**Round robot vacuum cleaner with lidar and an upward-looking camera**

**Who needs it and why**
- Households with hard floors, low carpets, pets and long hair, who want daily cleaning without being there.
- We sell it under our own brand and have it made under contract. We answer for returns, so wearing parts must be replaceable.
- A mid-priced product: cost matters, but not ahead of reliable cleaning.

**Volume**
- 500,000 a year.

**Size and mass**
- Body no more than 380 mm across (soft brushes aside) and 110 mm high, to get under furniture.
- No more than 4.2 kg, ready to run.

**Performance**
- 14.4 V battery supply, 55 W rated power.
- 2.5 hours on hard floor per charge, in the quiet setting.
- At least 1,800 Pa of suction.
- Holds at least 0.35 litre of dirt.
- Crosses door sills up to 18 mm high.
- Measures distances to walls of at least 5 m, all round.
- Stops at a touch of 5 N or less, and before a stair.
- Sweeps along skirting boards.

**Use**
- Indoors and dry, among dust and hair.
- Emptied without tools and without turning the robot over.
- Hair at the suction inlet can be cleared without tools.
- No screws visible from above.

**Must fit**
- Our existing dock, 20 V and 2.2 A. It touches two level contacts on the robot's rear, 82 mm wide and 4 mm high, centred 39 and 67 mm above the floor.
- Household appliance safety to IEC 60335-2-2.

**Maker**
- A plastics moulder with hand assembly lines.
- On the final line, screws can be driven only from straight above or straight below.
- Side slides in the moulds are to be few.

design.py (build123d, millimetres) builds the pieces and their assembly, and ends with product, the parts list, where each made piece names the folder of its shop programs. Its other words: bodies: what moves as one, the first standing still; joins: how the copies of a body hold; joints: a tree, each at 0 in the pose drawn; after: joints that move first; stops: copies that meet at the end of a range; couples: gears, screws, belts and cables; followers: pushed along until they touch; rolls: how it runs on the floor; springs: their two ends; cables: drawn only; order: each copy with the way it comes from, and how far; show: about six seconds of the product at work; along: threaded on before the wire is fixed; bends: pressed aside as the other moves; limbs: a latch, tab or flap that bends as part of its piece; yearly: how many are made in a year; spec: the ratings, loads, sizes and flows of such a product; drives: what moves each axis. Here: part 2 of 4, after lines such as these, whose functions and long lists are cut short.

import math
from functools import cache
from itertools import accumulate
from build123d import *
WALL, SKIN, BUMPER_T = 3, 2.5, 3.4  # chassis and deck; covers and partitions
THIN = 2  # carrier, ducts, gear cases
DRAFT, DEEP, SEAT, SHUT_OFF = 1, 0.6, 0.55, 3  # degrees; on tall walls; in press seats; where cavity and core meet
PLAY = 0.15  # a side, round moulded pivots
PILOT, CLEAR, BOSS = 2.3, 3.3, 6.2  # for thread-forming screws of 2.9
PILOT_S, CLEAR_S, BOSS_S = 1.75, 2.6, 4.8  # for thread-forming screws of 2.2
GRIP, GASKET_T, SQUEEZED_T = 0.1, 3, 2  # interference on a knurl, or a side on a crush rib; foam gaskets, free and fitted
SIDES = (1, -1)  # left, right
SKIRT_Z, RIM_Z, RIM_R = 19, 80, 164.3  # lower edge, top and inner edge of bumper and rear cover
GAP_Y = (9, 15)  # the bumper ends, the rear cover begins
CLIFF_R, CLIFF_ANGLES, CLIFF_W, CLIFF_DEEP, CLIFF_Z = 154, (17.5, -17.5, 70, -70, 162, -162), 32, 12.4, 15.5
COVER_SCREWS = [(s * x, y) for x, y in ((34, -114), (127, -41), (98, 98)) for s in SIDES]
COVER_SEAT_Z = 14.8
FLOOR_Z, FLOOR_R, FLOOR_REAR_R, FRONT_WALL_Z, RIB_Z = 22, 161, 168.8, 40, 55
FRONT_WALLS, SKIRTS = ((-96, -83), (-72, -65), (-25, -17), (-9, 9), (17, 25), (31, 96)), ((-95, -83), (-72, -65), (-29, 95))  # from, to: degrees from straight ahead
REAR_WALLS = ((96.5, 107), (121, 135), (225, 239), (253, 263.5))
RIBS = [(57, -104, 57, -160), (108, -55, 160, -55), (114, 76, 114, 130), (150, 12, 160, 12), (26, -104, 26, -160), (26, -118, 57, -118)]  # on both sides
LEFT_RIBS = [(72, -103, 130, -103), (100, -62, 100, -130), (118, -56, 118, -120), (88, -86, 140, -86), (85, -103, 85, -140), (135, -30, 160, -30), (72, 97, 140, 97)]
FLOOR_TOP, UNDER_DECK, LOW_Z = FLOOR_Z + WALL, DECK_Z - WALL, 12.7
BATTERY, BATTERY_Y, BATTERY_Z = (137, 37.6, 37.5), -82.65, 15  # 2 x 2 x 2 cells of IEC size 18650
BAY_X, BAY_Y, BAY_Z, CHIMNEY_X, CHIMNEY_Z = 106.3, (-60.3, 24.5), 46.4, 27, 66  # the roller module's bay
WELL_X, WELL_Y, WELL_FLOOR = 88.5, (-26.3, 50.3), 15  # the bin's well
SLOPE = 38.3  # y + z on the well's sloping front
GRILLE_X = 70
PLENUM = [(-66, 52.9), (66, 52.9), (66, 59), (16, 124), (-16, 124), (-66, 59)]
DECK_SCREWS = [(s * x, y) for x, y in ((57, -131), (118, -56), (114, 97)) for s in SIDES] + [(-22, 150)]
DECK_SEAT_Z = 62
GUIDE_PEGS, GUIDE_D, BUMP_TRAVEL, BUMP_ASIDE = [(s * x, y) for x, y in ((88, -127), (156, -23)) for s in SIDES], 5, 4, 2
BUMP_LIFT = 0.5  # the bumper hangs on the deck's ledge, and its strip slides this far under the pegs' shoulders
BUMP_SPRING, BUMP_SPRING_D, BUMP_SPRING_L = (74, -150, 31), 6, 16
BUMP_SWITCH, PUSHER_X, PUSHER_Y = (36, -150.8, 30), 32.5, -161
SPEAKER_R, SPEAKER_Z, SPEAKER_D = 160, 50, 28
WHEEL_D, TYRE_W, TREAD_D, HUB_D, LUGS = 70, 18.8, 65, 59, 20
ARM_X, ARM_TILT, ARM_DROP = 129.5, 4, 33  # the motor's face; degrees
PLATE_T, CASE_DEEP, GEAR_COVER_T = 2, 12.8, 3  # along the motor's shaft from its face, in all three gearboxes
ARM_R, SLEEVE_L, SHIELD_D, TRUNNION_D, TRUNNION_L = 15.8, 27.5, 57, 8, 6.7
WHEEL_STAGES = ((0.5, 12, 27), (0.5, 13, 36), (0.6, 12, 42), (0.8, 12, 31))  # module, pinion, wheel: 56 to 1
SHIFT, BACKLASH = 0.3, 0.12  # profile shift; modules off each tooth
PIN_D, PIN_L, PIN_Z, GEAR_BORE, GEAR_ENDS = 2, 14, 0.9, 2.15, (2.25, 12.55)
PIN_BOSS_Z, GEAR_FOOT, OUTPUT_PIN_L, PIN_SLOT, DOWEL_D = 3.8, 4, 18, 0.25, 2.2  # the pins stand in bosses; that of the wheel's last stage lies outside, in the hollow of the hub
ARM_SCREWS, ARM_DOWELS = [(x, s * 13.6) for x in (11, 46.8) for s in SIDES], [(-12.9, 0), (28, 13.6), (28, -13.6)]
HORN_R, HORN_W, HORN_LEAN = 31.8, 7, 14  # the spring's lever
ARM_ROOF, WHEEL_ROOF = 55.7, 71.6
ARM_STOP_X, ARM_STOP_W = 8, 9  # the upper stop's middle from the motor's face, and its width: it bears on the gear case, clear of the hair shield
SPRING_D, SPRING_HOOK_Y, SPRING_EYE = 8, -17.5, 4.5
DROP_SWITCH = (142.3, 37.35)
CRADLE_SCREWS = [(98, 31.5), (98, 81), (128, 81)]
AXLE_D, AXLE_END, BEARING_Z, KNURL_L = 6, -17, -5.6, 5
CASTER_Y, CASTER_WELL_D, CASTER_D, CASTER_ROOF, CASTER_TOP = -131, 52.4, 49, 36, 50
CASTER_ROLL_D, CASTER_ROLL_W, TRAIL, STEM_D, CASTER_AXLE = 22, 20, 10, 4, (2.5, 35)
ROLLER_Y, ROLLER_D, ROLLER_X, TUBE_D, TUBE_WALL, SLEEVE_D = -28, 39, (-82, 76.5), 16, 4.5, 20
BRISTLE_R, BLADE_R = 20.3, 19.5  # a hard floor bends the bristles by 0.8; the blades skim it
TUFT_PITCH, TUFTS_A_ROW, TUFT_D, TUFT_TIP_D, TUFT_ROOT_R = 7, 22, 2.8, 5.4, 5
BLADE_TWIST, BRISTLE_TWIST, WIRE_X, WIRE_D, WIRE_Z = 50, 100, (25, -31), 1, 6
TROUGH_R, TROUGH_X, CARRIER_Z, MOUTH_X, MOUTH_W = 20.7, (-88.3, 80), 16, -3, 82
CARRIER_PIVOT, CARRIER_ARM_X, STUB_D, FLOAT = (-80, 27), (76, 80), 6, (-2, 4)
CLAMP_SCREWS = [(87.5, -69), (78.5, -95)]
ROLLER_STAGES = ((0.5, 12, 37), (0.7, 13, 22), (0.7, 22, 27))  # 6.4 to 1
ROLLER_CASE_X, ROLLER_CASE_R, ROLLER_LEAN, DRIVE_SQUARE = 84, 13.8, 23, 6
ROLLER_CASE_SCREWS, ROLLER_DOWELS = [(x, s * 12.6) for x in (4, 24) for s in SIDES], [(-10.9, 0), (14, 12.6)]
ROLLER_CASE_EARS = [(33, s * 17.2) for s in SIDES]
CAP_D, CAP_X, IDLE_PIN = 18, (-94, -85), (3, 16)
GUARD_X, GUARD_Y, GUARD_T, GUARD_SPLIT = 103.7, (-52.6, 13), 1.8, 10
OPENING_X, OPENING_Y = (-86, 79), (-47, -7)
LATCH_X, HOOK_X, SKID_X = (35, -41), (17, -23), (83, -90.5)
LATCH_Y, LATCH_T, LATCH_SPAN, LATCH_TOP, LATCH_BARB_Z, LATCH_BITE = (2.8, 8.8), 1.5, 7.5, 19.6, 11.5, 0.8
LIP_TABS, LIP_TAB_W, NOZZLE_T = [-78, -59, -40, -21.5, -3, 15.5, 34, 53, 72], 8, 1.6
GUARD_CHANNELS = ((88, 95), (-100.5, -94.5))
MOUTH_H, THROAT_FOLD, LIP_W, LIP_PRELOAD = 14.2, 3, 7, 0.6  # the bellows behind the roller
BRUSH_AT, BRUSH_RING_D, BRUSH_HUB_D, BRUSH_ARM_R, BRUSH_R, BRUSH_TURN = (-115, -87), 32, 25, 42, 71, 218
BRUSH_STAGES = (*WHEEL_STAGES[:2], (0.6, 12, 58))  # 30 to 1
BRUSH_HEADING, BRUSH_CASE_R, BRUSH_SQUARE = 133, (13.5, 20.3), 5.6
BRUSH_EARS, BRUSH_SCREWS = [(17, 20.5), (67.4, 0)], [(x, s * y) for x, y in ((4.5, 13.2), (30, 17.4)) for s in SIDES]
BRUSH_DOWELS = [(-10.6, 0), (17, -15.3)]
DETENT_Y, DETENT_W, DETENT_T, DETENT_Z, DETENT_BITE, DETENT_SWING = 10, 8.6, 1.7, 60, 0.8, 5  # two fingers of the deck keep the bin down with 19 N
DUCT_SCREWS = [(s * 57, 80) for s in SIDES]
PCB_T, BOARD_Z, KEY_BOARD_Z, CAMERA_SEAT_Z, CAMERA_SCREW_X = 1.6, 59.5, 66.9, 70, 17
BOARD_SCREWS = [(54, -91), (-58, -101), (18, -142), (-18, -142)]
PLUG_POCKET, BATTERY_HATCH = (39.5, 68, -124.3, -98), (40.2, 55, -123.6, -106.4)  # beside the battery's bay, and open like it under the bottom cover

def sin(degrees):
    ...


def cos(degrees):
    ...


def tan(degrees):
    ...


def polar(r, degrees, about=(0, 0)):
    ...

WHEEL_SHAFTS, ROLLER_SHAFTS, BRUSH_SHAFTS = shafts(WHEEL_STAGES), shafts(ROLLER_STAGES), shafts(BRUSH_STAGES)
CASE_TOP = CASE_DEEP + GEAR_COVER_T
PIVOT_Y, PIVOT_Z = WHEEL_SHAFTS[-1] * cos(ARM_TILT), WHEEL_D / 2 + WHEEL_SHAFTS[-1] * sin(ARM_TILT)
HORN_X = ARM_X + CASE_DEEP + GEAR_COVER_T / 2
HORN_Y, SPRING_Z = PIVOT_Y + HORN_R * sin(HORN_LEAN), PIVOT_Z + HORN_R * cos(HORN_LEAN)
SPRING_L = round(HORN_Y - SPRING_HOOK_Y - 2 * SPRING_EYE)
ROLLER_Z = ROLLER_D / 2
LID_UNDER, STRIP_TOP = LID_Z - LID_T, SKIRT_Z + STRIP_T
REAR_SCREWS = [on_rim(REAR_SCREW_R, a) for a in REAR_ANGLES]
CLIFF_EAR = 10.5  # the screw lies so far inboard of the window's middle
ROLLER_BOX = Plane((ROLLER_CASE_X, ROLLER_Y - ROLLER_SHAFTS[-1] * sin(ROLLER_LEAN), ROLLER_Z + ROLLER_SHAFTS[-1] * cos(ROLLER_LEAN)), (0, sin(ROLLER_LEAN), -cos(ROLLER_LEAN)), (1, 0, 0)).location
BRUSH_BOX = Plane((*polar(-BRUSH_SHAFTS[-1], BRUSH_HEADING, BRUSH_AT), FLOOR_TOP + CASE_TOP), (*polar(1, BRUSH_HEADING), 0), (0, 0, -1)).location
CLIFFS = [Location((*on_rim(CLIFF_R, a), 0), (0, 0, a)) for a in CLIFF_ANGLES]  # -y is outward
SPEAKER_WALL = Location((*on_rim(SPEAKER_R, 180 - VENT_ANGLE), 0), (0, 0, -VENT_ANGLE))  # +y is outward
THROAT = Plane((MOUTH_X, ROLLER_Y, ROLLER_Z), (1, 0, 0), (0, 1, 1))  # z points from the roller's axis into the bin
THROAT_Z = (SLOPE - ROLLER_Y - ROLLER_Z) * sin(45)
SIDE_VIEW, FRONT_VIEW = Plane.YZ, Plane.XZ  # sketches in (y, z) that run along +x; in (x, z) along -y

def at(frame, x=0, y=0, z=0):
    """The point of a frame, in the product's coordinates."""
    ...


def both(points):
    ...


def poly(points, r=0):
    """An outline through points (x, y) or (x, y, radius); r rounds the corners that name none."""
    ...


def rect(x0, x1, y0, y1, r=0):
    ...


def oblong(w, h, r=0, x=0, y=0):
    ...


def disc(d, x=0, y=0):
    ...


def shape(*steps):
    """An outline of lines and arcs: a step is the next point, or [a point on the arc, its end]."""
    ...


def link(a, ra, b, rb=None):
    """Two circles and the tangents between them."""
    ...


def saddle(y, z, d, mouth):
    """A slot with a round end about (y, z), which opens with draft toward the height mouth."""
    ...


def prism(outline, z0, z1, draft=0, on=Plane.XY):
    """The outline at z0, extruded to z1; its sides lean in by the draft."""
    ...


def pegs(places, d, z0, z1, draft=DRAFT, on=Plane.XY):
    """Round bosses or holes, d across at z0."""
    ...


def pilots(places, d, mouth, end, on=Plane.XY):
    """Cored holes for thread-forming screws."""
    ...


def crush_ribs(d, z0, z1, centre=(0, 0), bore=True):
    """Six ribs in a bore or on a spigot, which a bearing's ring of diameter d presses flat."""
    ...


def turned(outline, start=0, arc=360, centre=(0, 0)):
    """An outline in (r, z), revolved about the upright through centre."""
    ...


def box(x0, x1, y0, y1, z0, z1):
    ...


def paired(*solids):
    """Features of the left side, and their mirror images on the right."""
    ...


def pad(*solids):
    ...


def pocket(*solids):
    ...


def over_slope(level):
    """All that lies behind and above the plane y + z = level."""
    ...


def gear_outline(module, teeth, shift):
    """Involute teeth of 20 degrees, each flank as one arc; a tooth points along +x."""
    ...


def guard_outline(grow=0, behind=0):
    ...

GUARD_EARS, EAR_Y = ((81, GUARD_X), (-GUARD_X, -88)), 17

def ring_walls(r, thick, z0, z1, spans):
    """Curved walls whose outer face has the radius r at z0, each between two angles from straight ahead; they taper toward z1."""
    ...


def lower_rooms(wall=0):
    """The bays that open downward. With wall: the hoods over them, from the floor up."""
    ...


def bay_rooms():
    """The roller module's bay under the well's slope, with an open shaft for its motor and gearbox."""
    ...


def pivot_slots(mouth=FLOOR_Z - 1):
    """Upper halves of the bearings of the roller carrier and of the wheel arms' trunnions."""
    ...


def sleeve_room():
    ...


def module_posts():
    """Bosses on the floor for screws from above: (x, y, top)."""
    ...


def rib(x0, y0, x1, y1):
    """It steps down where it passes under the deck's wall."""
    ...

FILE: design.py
def make_chassis():
    (well_front, well_back), (pivot_y, pivot_z), (spring_x, spring_y, spring_z) = WELL_Y, CARRIER_PIVOT, BUMP_SPRING
    rear = box(-180, 180, GAP_Y[1] + 1.5, 180, 0, 90)
    stop_y = PIVOT_Y - (ARM_ROOF + WALL - PIVOT_Z) * tan(ARM_DROP - HORN_LEAN) - HORN_W / 2 / cos(ARM_DROP - HORN_LEAN)
    cliff_screws = [at(c, 0, CLIFF_EAR)[:2] for c in CLIFFS]
    upper, lower = module_posts(), REAR_SCREWS + both(CRADLE_SCREWS + CLAMP_SCREWS)
    with BuildPart() as chassis:
        pad(prism(disc(2 * FLOOR_R), FLOOR_Z, FLOOR_TOP), prism(disc(2 * FLOOR_REAR_R), FLOOR_Z, FLOOR_TOP) & rear)
        # hoods over the bays, and the bin's well
        pad(lower_rooms(WALL), prism(rect(-BAY_X - WALL, BAY_X + WALL, BAY_Y[0] - WALL, BAY_Y[1] + WALL, 2), FLOOR_Z, BAY_Z + WALL, DEEP),
            prism(rect(CHIMNEY_X - WALL, BAY_X + WALL, BAY_Y[0] - WALL, -16, 2), FLOOR_Z, CHIMNEY_Z, DEEP),
            prism(rect(-WELL_X - WALL, WELL_X + WALL, well_front - WALL, well_back + WALL, 4), FLOOR_Z, UNDER_DECK, DEEP),
            paired(prism(rect(80, 89.4, pivot_y - 5.6, pivot_y + 5.6, 1), FLOOR_Z, pivot_z + 5.6, DRAFT), prism(rect(146, 154.9, PIVOT_Y - 6.8, PIVOT_Y + 6.8, 1), FLOOR_Z, PIVOT_Z + 6.6, DRAFT)))
        # what hangs below the floor
        pad(prism(rect(-WELL_X - 1.9, WELL_X + 1.9, 10, well_back + 2.2, 2), FLOOR_Z, LOW_Z, DRAFT) & over_slope(SLOPE - SKIN / sin(45)),
            prism(poly([(-68.5, 45), (68.5, 45), (68.5, 60), (17.3, 126.5), (-17.3, 126.5), (-68.5, 60)], 4), FLOOR_Z, LOW_Z, DRAFT),
            prism(rect(-72, 72, BATTERY_Y - 22, BATTERY_Y + 22, 3), FLOOR_Z, BATTERY_Z + 0.5, DRAFT), prism(disc(CASTER_WELL_D + 4.4, 0, CASTER_Y), FLOOR_Z, 17.6, DRAFT),
            pegs([BRUSH_AT], BRUSH_RING_D + 0.2, FLOOR_Z, 11), pegs(COVER_SCREWS, BOSS + 0.3, FLOOR_Z, COVER_SEAT_Z + THIN), pegs(DUCT_SCREWS, BOSS, FLOOR_Z, 15.5),
            pegs(GUIDE_PEGS, 9, FLOOR_Z, STRIP_TOP + BUMP_LIFT), pegs(GUIDE_PEGS, GUIDE_D, STRIP_TOP + BUMP_LIFT, SKIRT_Z - 0.8, 0))
        # bosses, posts and ribs on top
        pad([peg for x, y, top in upper for peg in pegs([(x, y)], BOSS, top, FLOOR_Z + 1, -DRAFT)], pegs(lower, BOSS, 30.5, FLOOR_Z + 1, -DRAFT), pegs(COVER_SCREWS, BOSS, 27, FLOOR_Z + 1, -DRAFT),
            pegs(cliff_screws, BOSS_S, 28, FLOOR_Z + 1, -DRAFT), [prism(oblong(3, 3, 0, x, y + 3.4), top - 0.5, FLOOR_Z + 1, -DRAFT) for x, y, top in (upper[0], *both([(*CRADLE_SCREWS[0], 30.5)]))],  # webs to the hoods
            pegs(DECK_SCREWS, 10.6, DECK_SEAT_Z + THIN, FLOOR_Z + 1, -DEEP), pegs([(0, CASTER_Y)], STEM_D + 4.2, CASTER_TOP, CASTER_ROOF + 1, -DRAFT),
            [peg for x, y in BOARD_SCREWS for peg in pegs([(x, y)], BOSS_S, BOARD_Z, 54 if y > CASTER_Y else CASTER_ROOF + 1, -DEEP)],
            pegs(both([(BUMP_SWITCH[0] + s * 3.25, BUMP_SWITCH[1]) for s in SIDES]), 3.6, BUMP_SWITCH[2], FLOOR_Z + 1, -DRAFT),
            pegs(both([(BUMP_SWITCH[0] + s * 3.25, BUMP_SWITCH[1]) for s in SIDES]), 2.1, BUMP_SWITCH[2], BUMP_SWITCH[2] + 5.5, 0),
            pegs(both([(DROP_SWITCH[0] + s * 3.25, DROP_SWITCH[1]) for s in SIDES]), 2.1, ARM_ROOF + 1, ARM_ROOF + WALL + 5.5, 0),
            paired(prism(poly([(spring_x + u, spring_y + BUMP_SPRING_L + v) for u, v in ((-5.2, -4.5), (-3.4, -4.5), (-3.4, 0), (3.4, 0), (3.4, -4.5), (5.2, -4.5), (5.2, 2), (-5.2, 2))]), spring_z + 4.5, FLOOR_Z + 1, -DEEP),
                   prism(oblong(2.6, 3, 0, HORN_X, SPRING_HOOK_Y), UNDER_DECK - 0.6, ARM_ROOF + 1, -DEEP), prism(oblong(3.2, 5.4, 0, HORN_X, SPRING_HOOK_Y + 1.2), SPRING_Z - 0.6, ARM_ROOF + 1, -DEEP),
                   prism(oblong(2.4, 14, 0, HORN_X, SPRING_HOOK_Y + 5.5), SPRING_Z - 4.8, ARM_ROOF + 1, -DRAFT)),  # seats of the bumper's springs; posts of the wheels' springs
            prism(rect(-17, 17, 0, 1.8), SPEAKER_Z + 14, FLOOR_Z + 1, -DEEP, SPEAKER_WALL),
            ring_walls(FLOOR_R, WALL, FLOOR_TOP, FRONT_WALL_Z, FRONT_WALLS), ring_walls(FLOOR_REAR_R, WALL + 0.4, FLOOR_TOP, UNDER_DECK - 0.3, REAR_WALLS),
            [rib(*line) for line in LEFT_RIBS], paired(*(rib(*line) for line in RIBS)))
        # the bays and wells
        pocket(lower_rooms(), bay_rooms(), pivot_slots(), pegs([BRUSH_AT], BRUSH_RING_D - 3.6, 10, FLOOR_Z))
        pocket(prism(rect(-WELL_X, WELL_X, well_front, well_back, 2), UNDER_DECK, WELL_FLOOR, DEEP) & over_slope(SLOPE), prism(poly(PLENUM, 2), FLOOR_TOP, WELL_FLOOR, DRAFT),
               prism(rect(-GRILLE_X - 0.7, GRILLE_X + 0.7, well_back - 5, well_back + 5), UNDER_DECK, FLOOR_TOP, DEEP),
               prism(saddle(0, SPEAKER_Z, SPEAKER_D - 4, 80), -4, 1, on=SPEAKER_WALL * FRONT_VIEW.location))
        # the arms' inner bearings and upper stops
        pad(paired(prism(oblong(2.8, 26, 0, ARM_X - SLEEVE_L + 2.5, PIVOT_Y), ARM_ROOF + 1, PIVOT_Z + 10, DRAFT) - sleeve_room(),
                   prism(oblong(ARM_STOP_W, 2.4, 0, ARM_X + ARM_STOP_X, 0), ARM_ROOF + 1, WHEEL_D / 2 + ARM_R + 0.06, DRAFT)))
        # holes for screws, shafts and air; those for leads let their plugs through
        pocket([peg for x, y, top in upper for peg in pilots([(x, y)], PILOT, top, FLOOR_Z)], pilots(lower, PILOT, FLOOR_Z, 30.5), pilots(COVER_SCREWS, PILOT, COVER_SEAT_Z + THIN, 27), pilots(DUCT_SCREWS, PILOT, FLOOR_TOP, 15),
               pilots(cliff_screws, PILOT_S, FLOOR_Z, 28), pegs(DECK_SCREWS, 7.4, FLOOR_Z, DECK_SEAT_Z, DEEP), pegs(DECK_SCREWS, CLEAR, DECK_SEAT_Z - 1, 70, 0),
               pilots(BOARD_SCREWS, PILOT_S, BOARD_Z, 54),
               pegs([(0, CASTER_Y)], STEM_D + PLAY, CASTER_ROOF - 1, CASTER_TOP, 0), pegs([BRUSH_AT], 12.8, FLOOR_Z - 1, FLOOR_TOP, 0), prism(rect(*BATTERY_HATCH, 1), 50, 60),
               lead_ins([(0, CASTER_Y)], STEM_D + PLAY, CASTER_ROOF, 1), pegs([(0, CASTER_Y)], STEM_D + 0.7, CASTER_TOP, CASTER_TOP - 0.5, 30),  # they squeeze the caster's ring, going in and coming out
               paired(prism(oblong(8, DETENT_W + 0.8, 0, WELL_X + 1.5, DETENT_Y), DETENT_Z - 2.4, 80, -DEEP)),
               [prism(oblong(7, 4.6, 1, math.copysign(5, a)), FLOOR_Z - 1, FLOOR_TOP, on=c) for c, a in zip(CLIFFS, CLIFF_ANGLES)], pegs([at(BRUSH_BOX, x, y) for x, y in BRUSH_SCREWS], 5, FLOOR_Z - 1, FLOOR_TOP, 0),
               paired(prism(oblong(7, 15, 2, WELL_X + 8.5, PIVOT_Y + 6), ARM_ROOF - 1, ARM_ROOF + WALL)),
               paired(box(HORN_X - 2.2, HORN_X + 2.2, stop_y, PIVOT_Y + 12, ARM_ROOF - 1, ARM_ROOF + WALL)), throat_hole())
    return chassis.part


def throat_hole():
    y = at(THROAT.location, z=THROAT_Z - SKIN / 2)[1]
    return prism(oblong(MOUTH_W, 10.8, 3, MOUTH_X, y), 30, 56, DRAFT)


# ---- Gears and gearboxes
# Before a gearbox's cover goes on, its pins, teeth and plain journals get 0.5 g of PAO grease with PTFE, NLGI 2, of a grade that is safe on ABS
def spur(stage, z0, z1, pinion=False, shift=None):
    module, small, large = stage
    return prism(gear_outline(module, small if pinion else large, (SHIFT if pinion else -SHIFT) if shift is None else shift), z0, z1)


PLANE_A, PLANE_B = (2.8, 8.4), (8.8, 12.2)  # the two levels in which the gears run
MOTOR_SHAFT_L, PINION_L = 12, 6
WHEEL_MOTOR = dict(d=27.7, long=32.6, boss=10, pitch=16, thread=2.5, shaft=2.3)  # can size 365
ROLLER_MOTOR = dict(d=28.8, long=47, boss=10, pitch=16, thread=2.5, shaft=2.3)  # can size 395, with flux ring
BRUSH_MOTOR = dict(d=24.4, long=30.8, boss=6.4, pitch=17, thread=3, shaft=2)  # can size 370
SPIN_MOTOR = dict(d=24.4, long=12.3, boss=6, pitch=17, thread=2, shaft=2)  # can size 300


def motor_pinion(shaft):
    with BuildPart() as pinion:
        pad(spur(WHEEL_STAGES[0], 0, PINION_L, True))
        pocket(prism(disc(shaft - GRIP), 0, PINION_L))
    return pinion.part


def make_motor_pinion():
    return motor_pinion(WHEEL_MOTOR["shaft"])


def make_brush_pinion():
    return motor_pinion(BRUSH_MOTOR["shaft"])


GATE_R, BRUSH_GATE_R, ROLLER_GATE_R = 3.4, 4.6, 6.4


def gate_lobe(hub_d, r, z0, z1):
    """It takes the mould's gate off a hub's running face."""
    return prism(link((0, 0), hub_d / 2 - 0.2, (r, 0), 0.9), z0, z1)


def gate_groove(x, z, r=GATE_R):
    """It clears the gate's vestige in the face at z, as the gear turns."""
    return prism(disc(2 * r + 2, x), z - 0.6, z + 0.6) - prism(disc(2 * r - 1.8, x), z - 0.6, z + 0.6)


def cluster(wheel, wheel_z, pinion=None, pinion_z=None, foot=GEAR_FOOT):
    """A wheel and the next stage's pinion in one piece, which runs on a steel pin."""
    gated = (foot, wheel_z[0]) if pinion and pinion_z[1] > wheel_z[1] else (wheel_z[1], GEAR_ENDS[1])
    with BuildPart() as gear:
        pad(spur(wheel, *wheel_z), prism(disc(4.8), foot, GEAR_ENDS[1]), gate_lobe(4.8, GATE_R, *gated))
        if pinion:
            pad(spur(pinion, *pinion_z, True))
        pocket(prism(disc(GEAR_BORE), *GEAR_ENDS))
    return gear.part


def make_first_gear():
    return cluster(WHEEL_STAGES[0], PLANE_B, WHEEL_STAGES[1], (GEAR_FOOT, PLANE_B[0]))


def make_second_gear():
    return cluster(WHEEL_STAGES[1], (4.8, PLANE_A[1]), WHEEL_STAGES[2], (PLANE_A[1], GEAR_ENDS[1]))


def make_third_gear():
    return cluster(WHEEL_STAGES[2], PLANE_B, WHEEL_STAGES[3], (GEAR_ENDS[0], PLANE_B[0]), GEAR_ENDS[0])


def make_axle_gear():
    z0, z1 = PLANE_A
    with BuildPart() as gear:
        pad(spur(WHEEL_STAGES[3], z0, z1))
        pocket([prism(disc(18), a, b) - prism(disc(11), a, b) for a, b in ((z0, z0 + 1.5), (z1 - 1.5, z1))], prism(disc(AXLE_D - GRIP), z0, z1))
    return gear.part


def make_roller_first_gear():
    return cluster(ROLLER_STAGES[0], (4.4, 7.3), ROLLER_STAGES[1], (7.3, GEAR_ENDS[1]))


def make_roller_idler():
    with BuildPart() as gear:
        add(cluster(ROLLER_STAGES[1], (7.9, 12.2)))
        pocket(prism(disc(9), 12.2, 9.8) - prism(disc(4.8), 12.2, 9.8) - gate_lobe(4.8, GATE_R, 12.2, 9.8) - box(GATE_R, 5, -0.9, 0.9, 9.8, 12.2))
    return gear.part


ROLLER_HUB_Z, SOCKET_END = -3.8, 3


def make_roller_gear():
    with BuildPart() as gear:
        pad(spur(ROLLER_STAGES[2], 7.2, 12.2, shift=SHIFT), prism(disc(14.4), 7.2, 5, DRAFT), prism(disc(11.98), 5, ROLLER_HUB_Z, SEAT), crush_ribs(12, 0.5, 5, bore=False), prism(disc(11.4), 12.2, GEAR_ENDS[1]),
            gate_lobe(11.4, ROLLER_GATE_R, 12.2, GEAR_ENDS[1]))
        pocket(prism(oblong(DRIVE_SQUARE + 0.4, DRIVE_SQUARE + 0.4), ROLLER_HUB_Z, SOCKET_END, DEEP), prism(disc(8.3), GEAR_ENDS[1], SOCKET_END + THIN, DEEP))
    return gear.part


BRUSH_SHOULDER, BRUSH_END = 24.3, 30.8


def make_brush_gear():
    with BuildPart() as gear:
        pad(spur(BRUSH_STAGES[2], PLANE_B[0], PLANE_B[1] - 0.2), prism(disc(8), PLANE_B[0], GEAR_ENDS[0], DEEP), prism(disc(11), PLANE_B[0], GEAR_ENDS[1]), gate_lobe(8, BRUSH_GATE_R, GEAR_ENDS[0], PLANE_B[0]),
            prism(disc(8), GEAR_ENDS[1], BRUSH_SHOULDER, DEEP), prism(oblong(BRUSH_SQUARE, BRUSH_SQUARE, 0.8), BRUSH_SHOULDER, BRUSH_END, DEEP))
        pocket(prism(disc(4.2), GEAR_ENDS[0], 18, DEEP), pilots([(0, 0)], PILOT, BRUSH_END, 20))
    return gear.part


def lead_ins(places, d, mouth, way):
    """Chamfers of 0.3 at the mouths of holes that run that way along z."""
    return pegs(places, d + 0.6, mouth, mouth + way * 0.4, 45)


def pin_seats(places, mouth, floor):
    """A press of 0.02 over their last 3 mm."""
    d, straight = PIN_D - 0.02, floor + 2.9
    return [*pegs(places, d, straight, floor, 0), *(pegs(places, d, straight, mouth, -DEEP) if mouth > straight + 0.1 else []), *lead_ins(places, d, mouth, -1)]


def gear_case(length, radii, pins, screws, dowels, motor):
    """The tub on the motor's face: bosses in which the pins are pressed, and others for the cover's screws and dowels."""
    outline, pins = lambda grow: link((0, 0), radii[0] + grow, (length, 0), radii[1] + grow), [(x, 0) for x in pins]
    with BuildPart() as case:
        pad(prism(outline(0), 0, CASE_DEEP, DEEP))
        pocket(prism(outline(-1.7), PLATE_T, CASE_DEEP, -DEEP))
        pad(pegs(screws + dowels, BOSS_S, 0, CASE_DEEP, DEEP), pegs(pins, BOSS_S, PLATE_T, PIN_BOSS_Z))
        pocket(pilots(screws, PILOT_S, CASE_DEEP, PLATE_T), pilots(dowels, DOWEL_D + 2 * PLAY, CASE_DEEP, PLATE_T), lead_ins(dowels, DOWEL_D + 2 * PLAY, CASE_DEEP, -1), pin_seats(pins, PIN_BOSS_Z, PIN_Z),
               prism(disc(motor["boss"] + 0.1), 0, PLATE_T), pegs([(0, s * motor["pitch"] / 2) for s in SIDES], motor["thread"] + 0.3, 0, PLATE_T, 0))
    return case.part


def gear_cover(length, radii, pins, screws, dowels):
    """Its dowels enter the case before the pins reach their seats. The last pin locates it; the other seats are slots along the line of centres."""
    seats = lambda d: [*(link((x - PIN_SLOT, 0), d / 2, (x + PIN_SLOT, 0)) for x in pins[:-1]), disc(d, pins[-1])]
    with BuildPart() as cover:
        pad(prism(link((0, 0), radii[0] - 0.1, (length, 0), radii[1] - 0.1), CASE_DEEP, CASE_TOP), pegs(screws + dowels, BOSS_S, CASE_DEEP, CASE_TOP, 0), pegs(dowels, DOWEL_D, CASE_DEEP, CASE_DEEP - 4.5, 2))
        pocket(pegs(screws, CLEAR_S - 0.1, CASE_DEEP, CASE_TOP, 0), [prism(seat, CASE_DEEP, PIN_Z + PIN_L + 0.1) for seat in seats(PIN_D + 0.06)], [prism(seat, CASE_DEEP, CASE_DEEP + 0.4, 45) for seat in seats(PIN_D + 0.66)])
    return cover.part


OUTPUT_PIN_Z = PIN_Z + PIN_L - OUTPUT_PIN_L


def make_wheel_gear_case():
    last, axle = ((x, 0) for x in WHEEL_SHAFTS[-2:])
    with BuildPart() as case:
        add(gear_case(axle[0], (ARM_R, ARM_R), WHEEL_SHAFTS[1:-2], ARM_SCREWS, ARM_DOWELS, WHEEL_MOTOR))
        pad(prism(disc(SHIELD_D, *axle), 0, PLATE_T) - prism(link((0, 0), ARM_R - 1, axle), 0, PLATE_T),  # closes the hub against hair
            prism(disc(2 * ARM_R), 0, -SLEEVE_L, 0.5) - prism(disc(WHEEL_MOTOR["d"] + 0.2), 0, -SLEEVE_L, -0.5),  # the inner trunnion, round the motor
            pegs([axle], 17.4, 0, BEARING_Z), pegs([last], 5.6, 0, OUTPUT_PIN_Z - 1.2))
        pocket(pegs([axle], 13.12, BEARING_Z, BEARING_Z + 5, SEAT), pegs([axle], 11, BEARING_Z, PLATE_T, 0), pin_seats([last], PLATE_T, OUTPUT_PIN_Z))  # seats of a 686 bearing and of the last pin
        pad(crush_ribs(13, BEARING_Z + 0.8, BEARING_Z + 5, axle))
    return case.part


HORN_ANGLE = 270 - ARM_TILT - HORN_LEAN  # in the left gearbox's frame


def make_left_gear_cover():
    axle, eye = (WHEEL_SHAFTS[-1], 0), polar(HORN_R, HORN_ANGLE)
    with BuildPart() as cover:
        add(gear_cover(axle[0], (ARM_R, ARM_R), WHEEL_SHAFTS[1:-1], ARM_SCREWS, ARM_DOWELS))
        pad(prism(link(polar(12, HORN_ANGLE), HORN_W / 2, eye), CASE_DEEP, CASE_TOP), prism(disc(TRUNNION_D + 0.1), CASE_TOP, CASE_TOP + TRUNNION_L, DEEP), pegs([axle], 9, CASE_TOP, CASE_TOP + 1, 10))
        pocket(pegs([eye], 2.4, CASE_DEEP, CASE_TOP, 0), pegs([axle], 4.2, CASE_DEEP, CASE_TOP - 0.4, 0), prism(disc(3.6), CASE_TOP + TRUNNION_L, CASE_TOP - 1, DRAFT),
               [gate_groove(x, CASE_DEEP) for x in WHEEL_SHAFTS[1::2]])
    return cover.part


def make_right_gear_cover():
    with BuildPart() as cover:
        add(mirror(make_left_gear_cover(), Plane.XZ, mode=Mode.PRIVATE))
    return cover.part


def axle_profile(grinding=0):
    """(r, z): knurled seat of the wheel, bearing seat, collar, knurled seat of the gear, pilot."""
    r, (z0, z1) = AXLE_D / 2, PLANE_A
    return [(0, AXLE_END), (r - 0.8, AXLE_END), (r - 0.35, AXLE_END + 0.6), (r - 0.25, BEARING_Z - KNURL_L), (r - 0.25, BEARING_Z), (r + grinding, BEARING_Z + 0.5), (r + grinding, BEARING_Z + 5), (4, BEARING_Z + 5), (4, z0), (r, z0),
            (r, z1), (2, z1 + 1), (2, 14.6), (1.6, 15), (0, 15)]


def make_wheel_axle():
    with BuildPart() as axle:
        add(turned(poly(axle_profile())))
    return axle.part


WHEEL_FACE, WHEEL_BACK = -0.7 - TYRE_W, -0.7

@cache
def make_wheel_hub():
    with BuildPart() as hub:
        pad(prism(disc(HUB_D), WHEEL_FACE, WHEEL_BACK, DEEP))
        pocket(prism(disc(HUB_D - 5), WHEEL_BACK, WHEEL_FACE + 2.2, DEEP))
        pad(prism(disc(10.6), WHEEL_FACE + 1, BEARING_Z - 1, DRAFT), prism(disc(8), BEARING_Z - 1, BEARING_Z),
            [prism(rect(3, HUB_D / 2 - 1.5, -0.8, 0.8), WHEEL_FACE + 1, BEARING_Z - 3, DEEP, Location((0, 0, 0), (0, 0, a))) for a in range(0, 360, 60)],
            pegs([polar(HUB_D / 2 - 0.4, a) for a in range(15, 360, 30)], 2.4, WHEEL_FACE, WHEEL_BACK - 2, DEEP))  # ribs that key the tyre
        pocket(prism(disc(AXLE_D - 0.56), BEARING_Z, AXLE_END - 0.3, SEAT), prism(disc(AXLE_D + 0.2), BEARING_Z, BEARING_Z - 0.8, 30), prism(disc(1.6), WHEEL_FACE, BEARING_Z))
    return hub.part


def make_tyre():
    middle, pitch = (WHEEL_FACE + WHEEL_BACK) / 2, 360 / LUGS
    tread = lambda turn: shape(*(step for k in range(LUGS) for a in [turn + k * pitch] for step in (
        polar(TREAD_D / 2, a - 5.8), polar(WHEEL_D / 2, a - 4.8), [polar(WHEEL_D / 2, a), polar(WHEEL_D / 2, a + 4.8)], polar(TREAD_D / 2, a + 5.8))))
    with BuildPart() as tyre:
        pad(prism(tread(ARM_TILT), middle, WHEEL_FACE, DEEP), prism(tread(ARM_TILT + pitch / 2), middle, WHEEL_BACK, DEEP))
        pocket(prism(disc(HUB_D - 2), WHEEL_FACE, WHEEL_BACK), make_wheel_hub())
    return tyre.part


def make_left_wheel_cradle():
    """Closes the motor's bay from below, and carries the lower halves of the arm's bearings."""
    foot, inner = FLOOR_Z - SKIN, ARM_X - SLEEVE_L
    with BuildPart() as cradle:
        pad(prism(poly([(91.5, 26.5), (105, 26.5), (108, 46), (128.6, 46), (128.6, 61), (148.6, 61), (148.6, 49), (154, 49), (152, 62), (145.5, 75), (131, 86), (91.5, 86)], 1), foot, FLOOR_Z),
            prism(oblong(2.8, 25, 0, inner + 2.5, PIVOT_Y), FLOOR_Z, PIVOT_Z - 10, DRAFT), prism(oblong(2, 12, 0, inner - 1.3, PIVOT_Y), FLOOR_Z, PIVOT_Z - 14.4),
            prism(rect(148.9, 151.8, PIVOT_Y - 3.9, PIVOT_Y + 3.9), FLOOR_Z, PIVOT_Z - 2, DEEP))
        pocket(sleeve_room(), prism(disc(TRUNNION_D + 2 * PLAY, PIVOT_Y, PIVOT_Z), 146, 154, on=SIDE_VIEW), pegs(CRADLE_SCREWS, CLEAR, foot, FLOOR_Z, 0))
    return cradle.part


def make_right_wheel_cradle():
    with BuildPart() as cradle:
        add(mirror(make_left_wheel_cradle(), Plane.YZ, mode=Mode.PRIVATE))
    return cradle.part


def tube(d, wall, length):
    with BuildPart() as sleeve:
        with BuildSketch():
            Circle(d / 2)
            Circle(d / 2 - wall, mode=Mode.SUBTRACT)
        extrude(amount=length)
    return sleeve.part


def make_wheel_spring():
    return tube(SPRING_D, 1, SPRING_L)


def make_bumper_spring():
    return tube(BUMP_SPRING_D, 0.4, BUMP_SPRING_L - 0.1)


# ---- Caster
CASTER_RIM_Z, STEM_COLLAR, RING_WIRE, RING_D, RING_GROOVE = 27, 1.2, 0.45, 4.15, 3.2


def make_caster_dome():
    r, z, half = CASTER_D / 2, CASTER_ROLL_D / 2, CASTER_ROLL_W / 2 + 0.6
    roof = CASTER_ROLL_D + 1
    outside = turned(shape((0, 5.5), (11, 5.5), [(20.6, 9.8), (r - 0.3, 19)], (r, CASTER_RIM_Z), (0, CASTER_RIM_Z)))
    with BuildPart() as dome:
        add(outside)
        pocket(turned(shape((0, 7.5), (11, 7.5), [(19.2, 11.2), (r - 2.3, 19)], (r - 2, CASTER_RIM_Z), (0, CASTER_RIM_Z))))
        pad([part & outside for part in (prism(oblong(2 * half + 4, 28.4, 6, 0, TRAIL), 5, roof + THIN, DRAFT), prism(oblong(2 * r, 6.4, 0, 0, TRAIL), 5, z + 3.2, DRAFT),
                                         prism(rect(-0.8, 0.8, -r, 0), 5, roof, DRAFT), prism(rect(-r, r, -2, -0.4), 5, roof, DRAFT))],  # wheel arch and ribs
            prism(disc(8.2), roof + 1, CASTER_ROOF - STEM_COLLAR, DRAFT))
        pocket(prism(oblong(2 * half + 0.4, 24.6, 4, 0, TRAIL), 4, roof, DRAFT), prism(disc(CASTER_AXLE[0] - GRIP, TRAIL, z), -r, r, on=SIDE_VIEW),
               prism(disc(STEM_D - 0.06), CASTER_ROOF - STEM_COLLAR, roof + THIN, SEAT), prism(disc(STEM_D + 0.7), CASTER_ROOF - STEM_COLLAR, CASTER_ROOF - STEM_COLLAR - 0.8, 30))
    return dome.part


def make_caster_roller():
    r, half, bore = CASTER_ROLL_D / 2, CASTER_ROLL_W / 2, CASTER_AXLE[0] / 2 + 0.1
    mouth = bore + half * tan(DEEP)
    with BuildPart() as roller:
        add(turned(shape((bore, 0), (mouth, -half - 0.3), (3.4, -half - 0.3), (3.7, -1.2), (r - 3.2, -1.2), (r - 3.9 + 1, -half), (r - 1.8, -half), [(r, 0), (r - 1.8, half)], (r - 2.9, half), (r - 3.2, 1.2), (3.7, 1.2), (3.4, half + 0.3), (mouth, half + 0.3))))
    return roller.part


def pin_profile(d, length):
    return [(0, 0), (d / 2 - 0.3, 0), (d / 2, 0.5), (d / 2, length - 0.3), (d / 2 - 0.3, length), (0, length)]


def make_caster_axle():
    with BuildPart() as axle:
        add(turned(poly(pin_profile(*CASTER_AXLE))))
    return axle.part


def stem_profile(groove=True):
    r, foot, top = STEM_D / 2, CASTER_ROLL_D + 3.5, CASTER_TOP + 2.6
    neck = [(r, CASTER_TOP - 0.15), (RING_GROOVE / 2, CASTER_TOP - 0.15), (RING_GROOVE / 2, CASTER_TOP + 0.5), (r, CASTER_TOP + 0.5)] if groove else []  # the snap ring sinks into it when the caster is pulled out
    return [(0, foot), (r - 0.5, foot), (r - 0.09, foot + 0.4), (r, CASTER_ROOF - STEM_COLLAR - KNURL_L), (r, CASTER_ROOF - STEM_COLLAR), (3.4, CASTER_ROOF - STEM_COLLAR), (3.4, CASTER_ROOF), (r, CASTER_ROOF), *neck, (r, top - 0.4), (r - 0.4, top), (0, top)]


def make_caster_stem():
    with BuildPart() as stem:
        add(turned(poly(stem_profile())))
    return stem.part


# ---- Roller module
def trough_outline(r, foot):
    """Round in front, with a flat at 45 degrees behind for the suction mouth."""
    y, z, lean = ROLLER_Y, ROLLER_Z, (ROLLER_Z - foot) * tan(DRAFT)
    knee = r * tan(22.5)
    return shape((y - r - lean, foot), (y - r, z), [polar(r, 135, (y, z)), (y, z + r)], (y + knee, z + r), (y + r - knee * tan(DRAFT), z + knee + knee * tan(DRAFT)), (y + r + lean, foot))


def carrier_mouth():
    return prism(oblong(MOUTH_W - 2, 10, 3, MOUTH_X, at(THROAT.location, z=TROUGH_R + 1)[1]), 25, 50)


def trough_solid(r, x0, x1, foot, lean=DRAFT):
    ends = prism(rect(x0, x1, -70, 20), foot, 50, lean)
    return prism(trough_outline(r, foot), x0, x1, on=SIDE_VIEW) & ends


def at_latches(*solids):
    """Features of a latch, which are drawn from its root toward +x, at both latches."""
    return [(solid if s > 0 else solid.mirror(Plane.YZ)).moved(Pos(X=x)) for s, x in zip(SIDES, LATCH_X) for solid in solids]


def latch_keeper():
    """It hangs from the carrier's shelf, and the latch's barb bears on its foot."""
    nose, wall, top = LATCH_SPAN + 0.2, LATCH_SPAN + LATCH_BITE + 0.4, LATCH_BARB_Z - 0.1
    side = poly([(wall, CARRIER_Z), (wall - 0.08, top), (nose, top), (nose, top - 0.6), (nose + 0.8, top - 1.9), (wall + 1.7, top - 1.9), (wall + 1.8, CARRIER_Z)])
    return prism(side, -20, 0, on=FRONT_VIEW) & prism(rect(0, 20, *LATCH_Y), CARRIER_Z, 0, DEEP)


def make_roller_carrier():
    (x0, x1), (pivot_y, pivot_z), outer = TROUGH_X, CARRIER_PIVOT, TROUGH_R + THIN
    shelf, front = CARRIER_Z + THIN, ROLLER_Y - outer
    arm = shape((front + 1, CARRIER_Z), (front - 1, CARRIER_Z), (pivot_y, pivot_z - 4.4), (pivot_y - 4.4, pivot_z - 1), (pivot_y - 4.2, pivot_z + 1), [polar(4.4, 125, CARRIER_PIVOT), (pivot_y, pivot_z + 4.4)], (front + 8, pivot_z + 7))
    with BuildPart() as carrier:
        pad(trough_solid(outer, x0 - THIN, ROLLER_CASE_X + 5, CARRIER_Z) & box(-120, ROLLER_CASE_X, -70, 20, 0, 60),
            prism(saddle(ROLLER_Y, ROLLER_Z, CAP_D + 2 * THIN, CARRIER_Z), -103, x0, on=SIDE_VIEW) & prism(rect(-102.8, 0, -70, 20), CARRIER_Z, 50, DRAFT),  # the end cap's housing
            prism(poly([(-GUARD_X, 23), (-93, 23), (-93, 11), (93, 11), (93, 23), (GUARD_X, 23), (GUARD_X, -6), (-GUARD_X, -6)], 1), CARRIER_Z, shelf),  # shelf, and lugs that stop on the bottom cover
            paired(prism(arm, *CARRIER_ARM_X, on=SIDE_VIEW) & prism(rect(*CARRIER_ARM_X, -100, 0), CARRIER_Z, 50, DEEP), prism(disc(STUB_D, *CARRIER_PIVOT), CARRIER_ARM_X[0] + 1, 86.7, on=SIDE_VIEW)))
        pocket(trough_solid(TROUGH_R, x0, x1, CARRIER_Z - 1, DEEP), prism(saddle(ROLLER_Y, ROLLER_Z, CAP_D + 0.2, CARRIER_Z - 1), -100.6, x0 + 2, on=SIDE_VIEW) & prism(rect(-100.6, 0, -70, 20), CARRIER_Z - 1, 50, DRAFT),
               prism(poly([(9.7, shelf), (11, shelf - 1.3), (11, shelf)]), -93, 93, on=SIDE_VIEW),  # clears the well's slope
               carrier_mouth(), prism(saddle(ROLLER_Y, ROLLER_Z, 15.6, CARRIER_Z - 1), x1 - 2, ROLLER_CASE_X + 1, on=SIDE_VIEW),
               at_latches(prism(rect(-0.4, LATCH_SPAN + LATCH_BITE + 0.4, LATCH_Y[0] - 0.4, LATCH_Y[1] + 0.4), CARRIER_Z, shelf)),
               [prism(oblong(9, 2, 0, x, front - 0.1), ROLLER_Z - 0.5, 30, -DRAFT) for x in HOOK_X])
        pad(at_latches(latch_keeper()))
        ears = [at(ROLLER_BOX, x, y)[1:] for x, y in ROLLER_CASE_EARS]
        pad([prism(saddle(y, z, 4.4, 50), x1 - 3, x1 + 1, on=SIDE_VIEW) & trough_solid(outer - 0.5, x0, x1 + 2, CARRIER_Z) & prism(rect(x1 - 2.6, x1 + 2, -70, 20), CARRIER_Z, 50, -DEEP) for y, z in ears])
        pocket(pilots(ears, PILOT_S, ROLLER_CASE_X, x1 - 4, SIDE_VIEW))
    return carrier.part


def make_roller_gear_case():
    end = (ROLLER_SHAFTS[-1], 0)
    with BuildPart() as case:
        add(gear_case(end[0], (ROLLER_CASE_R, ROLLER_CASE_R), ROLLER_SHAFTS[1:-1], ROLLER_CASE_SCREWS, ROLLER_DOWELS, ROLLER_MOTOR))
        pad(pegs([end], 25.4, 1, 6.6, DEEP), [prism(link((x, y), 3, (x, math.copysign(12.8, y))), 0, 3) - prism(link((0, 0), 12.4, end), 0, 3) for x, y in ROLLER_CASE_EARS])
        pocket(pegs([end], 21.12, 0, 5, SEAT), pegs([end], 18.4, 0, 6.6, 0), pegs(ROLLER_CASE_EARS, CLEAR_S, 0, 3, 0))  # seat of a 6801 bearing
        pad(crush_ribs(21, 0.8, 5, end))
    return case.part


def make_roller_gear_cover():
    end = (ROLLER_SHAFTS[-1], 0)
    with BuildPart() as cover:
        add(gear_cover(end[0], (ROLLER_CASE_R, ROLLER_CASE_R), ROLLER_SHAFTS[1:-1], ROLLER_CASE_SCREWS, ROLLER_DOWELS))
        pad(pegs([end], 8, CASE_DEEP, CASE_DEEP - 3, 0))
        pocket(pegs([end], 4.4, CASE_TOP, CASE_DEEP - 1.2), gate_groove(ROLLER_SHAFTS[2], CASE_DEEP), gate_groove(end[0], CASE_DEEP, ROLLER_GATE_R))
    return cover.part


def make_left_carrier_clamp():
    (pivot_y, pivot_z), ((x0, y0), (x1, y1)) = CARRIER_PIVOT, CLAMP_SCREWS
    with BuildPart() as clamp:
        pad(prism(poly([(82, y0 + 4), (x0 + 4, y0 + 4), (x0 + 4, pivot_y - 6), (x1 + 3, y1 - 4), (x1 - 4, y1 - 4), (x1 - 4, y1 + 5), (82, pivot_y - 7)], 2), FLOOR_Z - THIN, FLOOR_Z),
            prism(rect(82.6, 86.4, pivot_y - 2.9, pivot_y + 2.9), FLOOR_Z, pivot_z - 1.4, DRAFT))
        pocket(prism(disc(STUB_D + 2 * PLAY, *CARRIER_PIVOT), 80, 90, on=SIDE_VIEW), pegs(CLAMP_SCREWS, CLEAR, 0, FLOOR_Z, 0))
    return clamp.part


def make_right_carrier_clamp():
    with BuildPart() as clamp:
        add(mirror(make_left_carrier_clamp(), Plane.YZ, mode=Mode.PRIVATE))
    return clamp.part


ROLLER_L = ROLLER_X[1] - ROLLER_X[0]


def on_row(z, twist, first):
    """A place on a row along the roller whose ends lead its middle by twist, so that dirt runs toward the mouth."""
    bend = (math.hypot(2 * z / ROLLER_L - 1, 0.25) - 0.25) / (math.hypot(1, 0.25) - 0.25)
    return Location((0, 0, z), (0, 0, first + twist * (bend - 0.5)))


# The floors of the tufts' holes, z outward; the guard's wires pass between two tufts
TUFT_SEATS = [on_row(ROLLER_L / 2 + TUFT_PITCH * (k - (TUFTS_A_ROW - 1) / 2), BRISTLE_TWIST, first) * SIDE_VIEW.offset(TUFT_ROOT_R).location for first in (90, 270) for k in range(TUFTS_A_ROW)]


def tuft_holes():
    return [prism(disc(TUFT_D), 0, SLEEVE_D / 2, on=seat) for seat in TUFT_SEATS]


def make_roller_tube(drilled=True):
    with BuildPart() as core:
        add(tube(TUBE_D, TUBE_WALL, ROLLER_L))
        if drilled:
            pocket(tuft_holes())
    return core.part


def vee(section, twist, first):
    return Solid.make_loft([section.outer_wire().moved(on_row(ROLLER_L * k / 12, twist, first)) for k in range(13)])


def wire_gaps():
    return [prism(disc(50), x - ROLLER_X[0] - 1.5, x - ROLLER_X[0] + 1.5) - prism(disc(24.4), 0, ROLLER_L) for x in WIRE_X]


def make_roller_blades(drilled=True):
    blade = poly([(TUBE_D / 2 + 0.5, -1.6), (BLADE_R, -0.6), (BLADE_R, 0.6), (TUBE_D / 2 + 0.5, 1.6)])
    with BuildPart() as blades:
        add(tube(SLEEVE_D, (SLEEVE_D - TUBE_D) / 2, ROLLER_L))
        pad([vee(blade, BLADE_TWIST, a) for a in (0, 180)])
        pocket(wire_gaps(), tuft_holes() if drilled else [])
    return blades.part


def make_roller_bristles():
    """One tuft: its bristles are folded round a staple, which bites into the hole in the tube."""
    root, neck, tip = TUFT_D / 2 + 0.03, SLEEVE_D / 2 - TUFT_ROOT_R, BRISTLE_R - TUFT_ROOT_R
    with BuildPart() as bundle:
        pad(turned(poly([(0, 0), (root, 0), (root, neck), (TUFT_TIP_D / 2, tip - 0.2), (0, tip)])))
    return bundle.part


IDLE_PIN_Z = ROLLER_X[0] - CAP_X[1] + 5 - IDLE_PIN[1]


def roller_plug(flange_d):
    """Its spigot, along -z, is bonded in the tube."""
    with BuildPart() as plug:
        pad(prism(disc(flange_d), 0, 2.2), prism(disc(TUBE_D - 2 * TUBE_WALL - 0.04), 0, -10, SEAT))
    return plug.part


def make_roller_drive_plug():
    with BuildPart() as plug:
        add(roller_plug(24))
        pad(prism(oblong(DRIVE_SQUARE + 0.1, DRIVE_SQUARE + 0.1, 0.8), 2.2, 8.8, DEEP))
        pocket(prism(disc(3), -10, 7.2, DEEP))
    return plug.part


def make_roller_idle_plug():
    """It carries the steel pin; its nose stops the bearing's inner ring."""
    nose = ROLLER_X[0] - CAP_X[1]
    with BuildPart() as plug:
        add(roller_plug(CAP_D - 0.6))
        pad(prism(disc(4.4), 2.2, nose))
        pocket(prism(disc(IDLE_PIN[0] - 0.05), nose, IDLE_PIN_Z), prism(disc(IDLE_PIN[0] + 0.5), nose, nose - 0.4, 40), prism(disc(1.6), -10, nose))
    return plug.part


def make_roller_end_cap():
    """Its flat sides key it in the carrier's saddle; +y is down."""
    length = CAP_X[1] - CAP_X[0]
    outline = lambda r, corner: poly([(-r, -r, r - 0.2), (r, -r, r - 0.2), (r, r, corner), (-r, r, corner)])
    with BuildPart() as cap:
        pad(prism(outline(CAP_D / 2, 2), length, 0, DEEP))
        pocket(prism(outline(CAP_D / 2 - 1.7, 1), 0, length - 2, DRAFT) - prism(disc(11.4), 0, length - 2, -DRAFT),
               prism(disc(8.12), 0, 4, SEAT), prism(disc(6.8), 4, length - 2, DRAFT))  # seat of a 693 bearing
        pad(crush_ribs(8, 0.8, 4))
    return cap.part


def guard_profile(lift=0):
    y0, y1 = GUARD_Y
    return poly([(y0 - 5, 13 + lift), (-47, 3.6 + lift), (-5, 3 + lift), (y1 + 8, 7.5 + lift), (y1 + 8, 20), (y0 - 5, 20)])


def guard_pan(inset=0):
    """The guard's lower face, or with inset the room inside it."""
    plan = poly(guard_outline(-inset), 1)
    return prism(guard_profile(inset), -120, 120, on=SIDE_VIEW) & prism(plan, GUARD_SPLIT, 0, DRAFT).fuse(prism(plan, GUARD_SPLIT, CARRIER_Z + inset, -DRAFT if inset else DRAFT))


SKID_Y, SKID_W, SKID_PIN_D, SKID_HEAD, SKID_PINS = (-21, 2), 4, 2.4, (3.8, 0.8), ((-16, 5), (-9, 4.9))  # pins: y, and z of the guard's inner face
WIRE_L = OPENING_Y[1] - OPENING_Y[0] + 4.8
WIRES = [Plane((x, OPENING_Y[0] - 2, WIRE_Z), (1, 0, 0), (0, 1, 0)).location for x in WIRE_X]


def finger_windows(top=GUARD_SPLIT):
    return at_latches(prism(rect(LATCH_T, 20, LATCH_Y[0] - 1, LATCH_Y[1] + 1), top, 0, -DEEP))


def barb_windows():
    """Open the guard under the barbs of its hooks."""
    front = ROLLER_Y - TROUGH_R - THIN
    return [prism(rect(x - 3.8, x + 3.8, front - 0.2, OPENING_Y[0] + 1), ROLLER_Z - 0.4, 0, -DEEP) for x in HOOK_X]


def latch():
    """A hairpin that rises from the guard's floor and comes down again, with a barb on the way and a finger tab at its end."""
    t, out, top, barb = LATCH_T, LATCH_SPAN, LATCH_TOP, LATCH_BARB_Z
    side = poly([(-0.2, 5.5), (t + 0.1, 5.5), (t + 0.25, top - t, 0.8), (out - t - 0.1, top - t, 0.8), (out - t, barb), (out + 0.2 + LATCH_BITE, barb), (out + 0.2 + LATCH_BITE, barb + 0.5),
                 (out, barb + 2.6), (out - 0.1, top, 2), (0, top, 2)])
    return [prism(side, -20, 0, on=FRONT_VIEW) & prism(rect(-9, 20, *LATCH_Y), 5, 30, DEEP), prism(rect(out - t, out + 0.1, LATCH_Y[0] + 0.07, LATCH_Y[1] - 0.07), barb, 4.2, DEEP)]


def nozzle_walls():
    """They rise round the opening to the carrier's trough, so that all the air comes from the floor and the dirt runs up to the mouth."""
    (x0, x1), y1 = OPENING_X, OPENING_Y[1]
    plan = poly([(x0 - 2.1, GUARD_Y[0]), (x0, GUARD_Y[0]), (x0, y1), (x1, y1), (x1, GUARD_Y[0]), (x1 + NOZZLE_T, GUARD_Y[0]), (x1 + NOZZLE_T, y1 + NOZZLE_T), (x0 - 2.1, y1 + NOZZLE_T)])
    return (prism(plan, 4.5, CARRIER_Z, SEAT) & guard_pan(GUARD_T / 2)) - prism(disc(12.8, ROLLER_Y, ROLLER_Z), 0, 99, on=SIDE_VIEW) - prism(oblong(20, CAP_D + 0.4, 0, x0, ROLLER_Y), ROLLER_Z - CAP_D / 2 - 0.05, 20, -DRAFT)


def make_roller_guard():
    (x0, x1), (y0, y1), front = OPENING_X, OPENING_Y, ROLLER_Y - TROUGH_R - THIN
    with BuildPart() as guard:
        add(guard_pan())
        pad([prism(rect(a, b, GUARD_Y[1] - 1, EAR_Y, 0.5), GUARD_SPLIT, GUARD_SPLIT - GUARD_T) for a, b in GUARD_EARS])
        pocket(guard_pan(GUARD_T))
        pocket(prism(poly([(x1, y0), (x1, y1), (x0, y1), (x0, y0 + 6), (x0 + 12, y0)]), 0, 9), pegs([(x, y) for x in SKID_X for y, _ in SKID_PINS], SKID_PIN_D + 0.1, 0, 9, 0), finger_windows(),
               [prism(oblong(LIP_TAB_W + 0.2, 1.7, 0, x, y1 + NOZZLE_T + 0.85), 0, 9) for x in LIP_TABS],  # slots for the lip's tabs
               [prism(rect(a, b, y0 + 8, GUARD_Y[1] - 2.5, 1), 0, 9) - prism(guard_profile(0.4), -120, 120, on=SIDE_VIEW) for a, b in GUARD_CHANNELS])
        # two latches behind and two hooks in front; the stop of the roller's end cap
        hook = poly([(front - 1.7, CARRIER_Z - 1), (front + 0.75, CARRIER_Z - 1), (front + 0.75, ROLLER_Z - 0.4), (front - 0.5, ROLLER_Z + 1.8), (front - 1.5, ROLLER_Z + 1.8)])
        pad(nozzle_walls(), at_latches(*latch()), [prism(hook, x - 4, x + 4, on=SIDE_VIEW) & prism(oblong(7, 200, 0, x), CARRIER_Z - 1, 30, DRAFT) for x in HOOK_X],
            prism(oblong(2.2, 10, 0, CAP_X[0] - 1.2, ROLLER_Y), 4.5, ROLLER_Z - 2, DEEP),
            [prism(oblong(4.4, 3.8, 0, x, y), 4.5, WIRE_Z + 1.6, DRAFT) & guard_pan() for x in WIRE_X for y in (y0 - 1.9, y1 + 2.4)])
        pocket(over_slope(SLOPE - SKIN / sin(45) - 0.2).rotate(Axis((0, *CARRIER_PIVOT), (1, 0, 0)), -FLOAT[1]) & box(-93, 93, 0, 20, GUARD_SPLIT + 1, 30))  # clears the well's slope
        pocket(barb_windows(), [prism(disc(WIRE_D), 0, WIRE_L, on=place) for place in WIRES])
    return guard.part


def make_guard_wire():
    with BuildPart() as wire:
        Cylinder(WIRE_D / 2, WIRE_L, align=(Align.CENTER, Align.CENTER, Align.MIN))
    return wire.part


# (y from the opening's rear edge, z): the blade with its heel under the guard; a tab with its barb
LIP = [(4, 3.34), (4, 2.2), (-0.9, 2), (-3.6, 0.1), (-4.4, 0.8), (-1.4, 3.6), (-1.3, 4.9), (0, 4.9), (0, 3.02), (2, 2.99)]
LIP_TAB = [(1.65, 2.6), (3.25, 2.6), (3.25, 5.15), (3.85, 5.3), (2.7, 7.4), (1.7, 7.4)]


def make_guard_lip():
    """Its tabs are pulled through the guard until their barbs catch."""
    with BuildPart() as lip:
        add(prism(poly(LIP), OPENING_X[0] + 0.3, OPENING_X[1] - 0.3, on=SIDE_VIEW))
        pad([prism(poly(LIP_TAB), -120, 120, on=SIDE_VIEW) & prism(oblong(LIP_TAB_W, 20, 0, x), 2, 9, DEEP) for x in LIP_TABS])
    return lip.part


def make_guard_skid(staked=True):
    """Its sole bears under the guard; its two pins are staked over with heat."""
    (y0, y1), (head_d, head_h) = SKID_Y, SKID_HEAD
    sole = shape((y0, 5), (y0, 2.6), [((y0 + y1) / 2, 0), (y1, 2.8)], (y1, 5)) - guard_profile()
    with BuildPart() as skid:
        pad(prism(sole, -SKID_W / 2, SKID_W / 2))
        for y, inside in SKID_PINS:
            end = inside + (0 if staked else head_h * (head_d / SKID_PIN_D) ** 2)
            pad(pegs([(y, 0)], SKID_PIN_D, -2.5, -end, 0, FRONT_VIEW), pegs([(y, 0)] * staked, head_d, -inside, -inside - head_h, 0, FRONT_VIEW))
    return skid.part


def mouth_outline(grow=0):
    return oblong(MOUTH_W - 2 + 2 * grow, MOUTH_H + 2 * grow, 3 + grow)


THROAT_FOOT, THROAT_TOP = TROUGH_R + THIN, THROAT_Z - SKIN


def mouth_loft(*rows):
    """Through outlines round the mouth, each as (z, how far it stands out)."""
    return Solid.make_loft([mouth_outline(out).outer_wire().moved(Pos(Z=z)) for z, out in rows], ruled=True)


def throat_passage():
    foot, top = THROAT_FOOT, THROAT_TOP
    return mouth_loft((foot, 0), (foot + 1, 0), ((foot + top) / 2, THROAT_FOLD), (top - 1.2, 0), (top - 0.4, 0), (top + LIP_PRELOAD, LIP_W))


def make_suction_throat():
    """A rubber bellows on the carrier's mouth. Its dished lip slides under the well's slope, and the suction draws it on."""
    foot, top = THROAT_FOOT, THROAT_TOP
    with BuildPart() as throat:
        pad(mouth_loft((foot, 2.2), (foot + 0.9, 2.2), (foot + 1, 1.4), ((foot + top) / 2, THROAT_FOLD + 1.4), (top - 1.2, 1.4), (top + LIP_PRELOAD - 0.9, LIP_W + 0.2), (top + LIP_PRELOAD, LIP_W + 0.2)))
        pocket(throat_passage())
    return throat.part


# ---- Side brush
def make_brush_gear_case():
    end = (BRUSH_SHAFTS[-1], 0)
    with BuildPart() as case:
        add(gear_case(end[0], BRUSH_CASE_R, BRUSH_SHAFTS[1:-1], BRUSH_SCREWS, BRUSH_DOWELS, BRUSH_MOTOR))
        pad(pegs([end], 4, 1, 9, DEEP), [prism(link((x, y), 3.4, (min(x, end[0] + 17), 0.68 * y)), 0, PLATE_T) for x, y in BRUSH_EARS])
        pocket(pegs(BRUSH_EARS, CLEAR, 0, PLATE_T, 0), gate_groove(end[0], PLATE_T, BRUSH_GATE_R))
    return case.part


def make_brush_gear_cover():
    end = (BRUSH_SHAFTS[-1], 0)
    with BuildPart() as cover:
        add(gear_cover(end[0], BRUSH_CASE_R, BRUSH_SHAFTS[1:-1], BRUSH_SCREWS, BRUSH_DOWELS))
        pad(pegs([end], 12.6, CASE_TOP, BRUSH_SHOULDER - 0.5, DEEP))
        pocket(pegs([end], 8.2, CASE_DEEP, BRUSH_SHOULDER, DEEP), gate_groove(BRUSH_SHAFTS[1], CASE_DEEP))
    return cover.part


BRUSH_TOP = FLOOR_TOP + CASE_TOP - BRUSH_SHOULDER
BRUSH_SEAT = FLOOR_TOP + CASE_TOP - BRUSH_END - 1.8
BRUSH_ARMS = (0, 120, 240)


@cache
def make_brush_hub():
    r, top = BRUSH_HUB_D / 2 - 1.5, BRUSH_TOP - 0.2
    with BuildPart() as hub:
        pad(turned(shape((0, BRUSH_SEAT - 2.6), (5.4, BRUSH_SEAT - 2.6), [(9.3, BRUSH_SEAT - 1), (r - 0.1, 10)], (r, 14), (r - 1.8, 14), (r - 2.1, 10.4), (5.6, 9), (5.4, top), (0, top))))
        pocket(prism(oblong(BRUSH_SQUARE + 0.2, BRUSH_SQUARE + 0.2, 0.6), top, BRUSH_SEAT + 1.8, DEEP), prism(disc(6.4), BRUSH_SEAT, 0), prism(disc(CLEAR), 0, top))
    return hub.part


ARM_LINE = [(9, 8.5), (22, 8.5), (36, 5.6), (BRUSH_ARM_R, 2.4)]  # (r, z) along the middle of an arm: level, then an arc down to the floor


def make_brush_arms():
    r = BRUSH_HUB_D / 2
    (a, b, c, d), (A, B, C, D) = ([(x, z + s * 1.5) for x, z in ARM_LINE] for s in SIDES)
    band = shape(a, b, [c, d], D, [C, B], A)
    with BuildPart() as arms:
        pad(turned(poly([(8.6, 7.2), (r - 1, 7.2), (r, 8.6), (r - 0.1, 14), (r - 1.55, 14), (r - 1.8, 10), (8.6, 8)])))
        for a in BRUSH_ARMS:
            arm = prism(band, -2.5, 2.5, on=FRONT_VIEW) - tuft()
            pad(arm.moved(Location((0, 0, 0), (0, 0, a))))
        pocket(make_brush_hub())
    return arms.part


def tuft():
    """Bristles, fused to a knob that keys them in the arm's end."""
    sections = [(BRUSH_ARM_R - 6, 3.2, 5.1, 6.1), (BRUSH_ARM_R, 2.4, 1.9, 2.9), (BRUSH_ARM_R + 4, 3, 0.9, 2.1), (BRUSH_R, 8, 0, 1.2)]
    return Solid.make_loft([rect(-w / 2, w / 2, z0, z1).outer_wire().moved(SIDE_VIEW.offset(x).location) for x, w, z0, z1 in sections], ruled=True)


def make_brush_tuft():
    with BuildPart() as bristles:
        add(tuft())
    return bristles.part
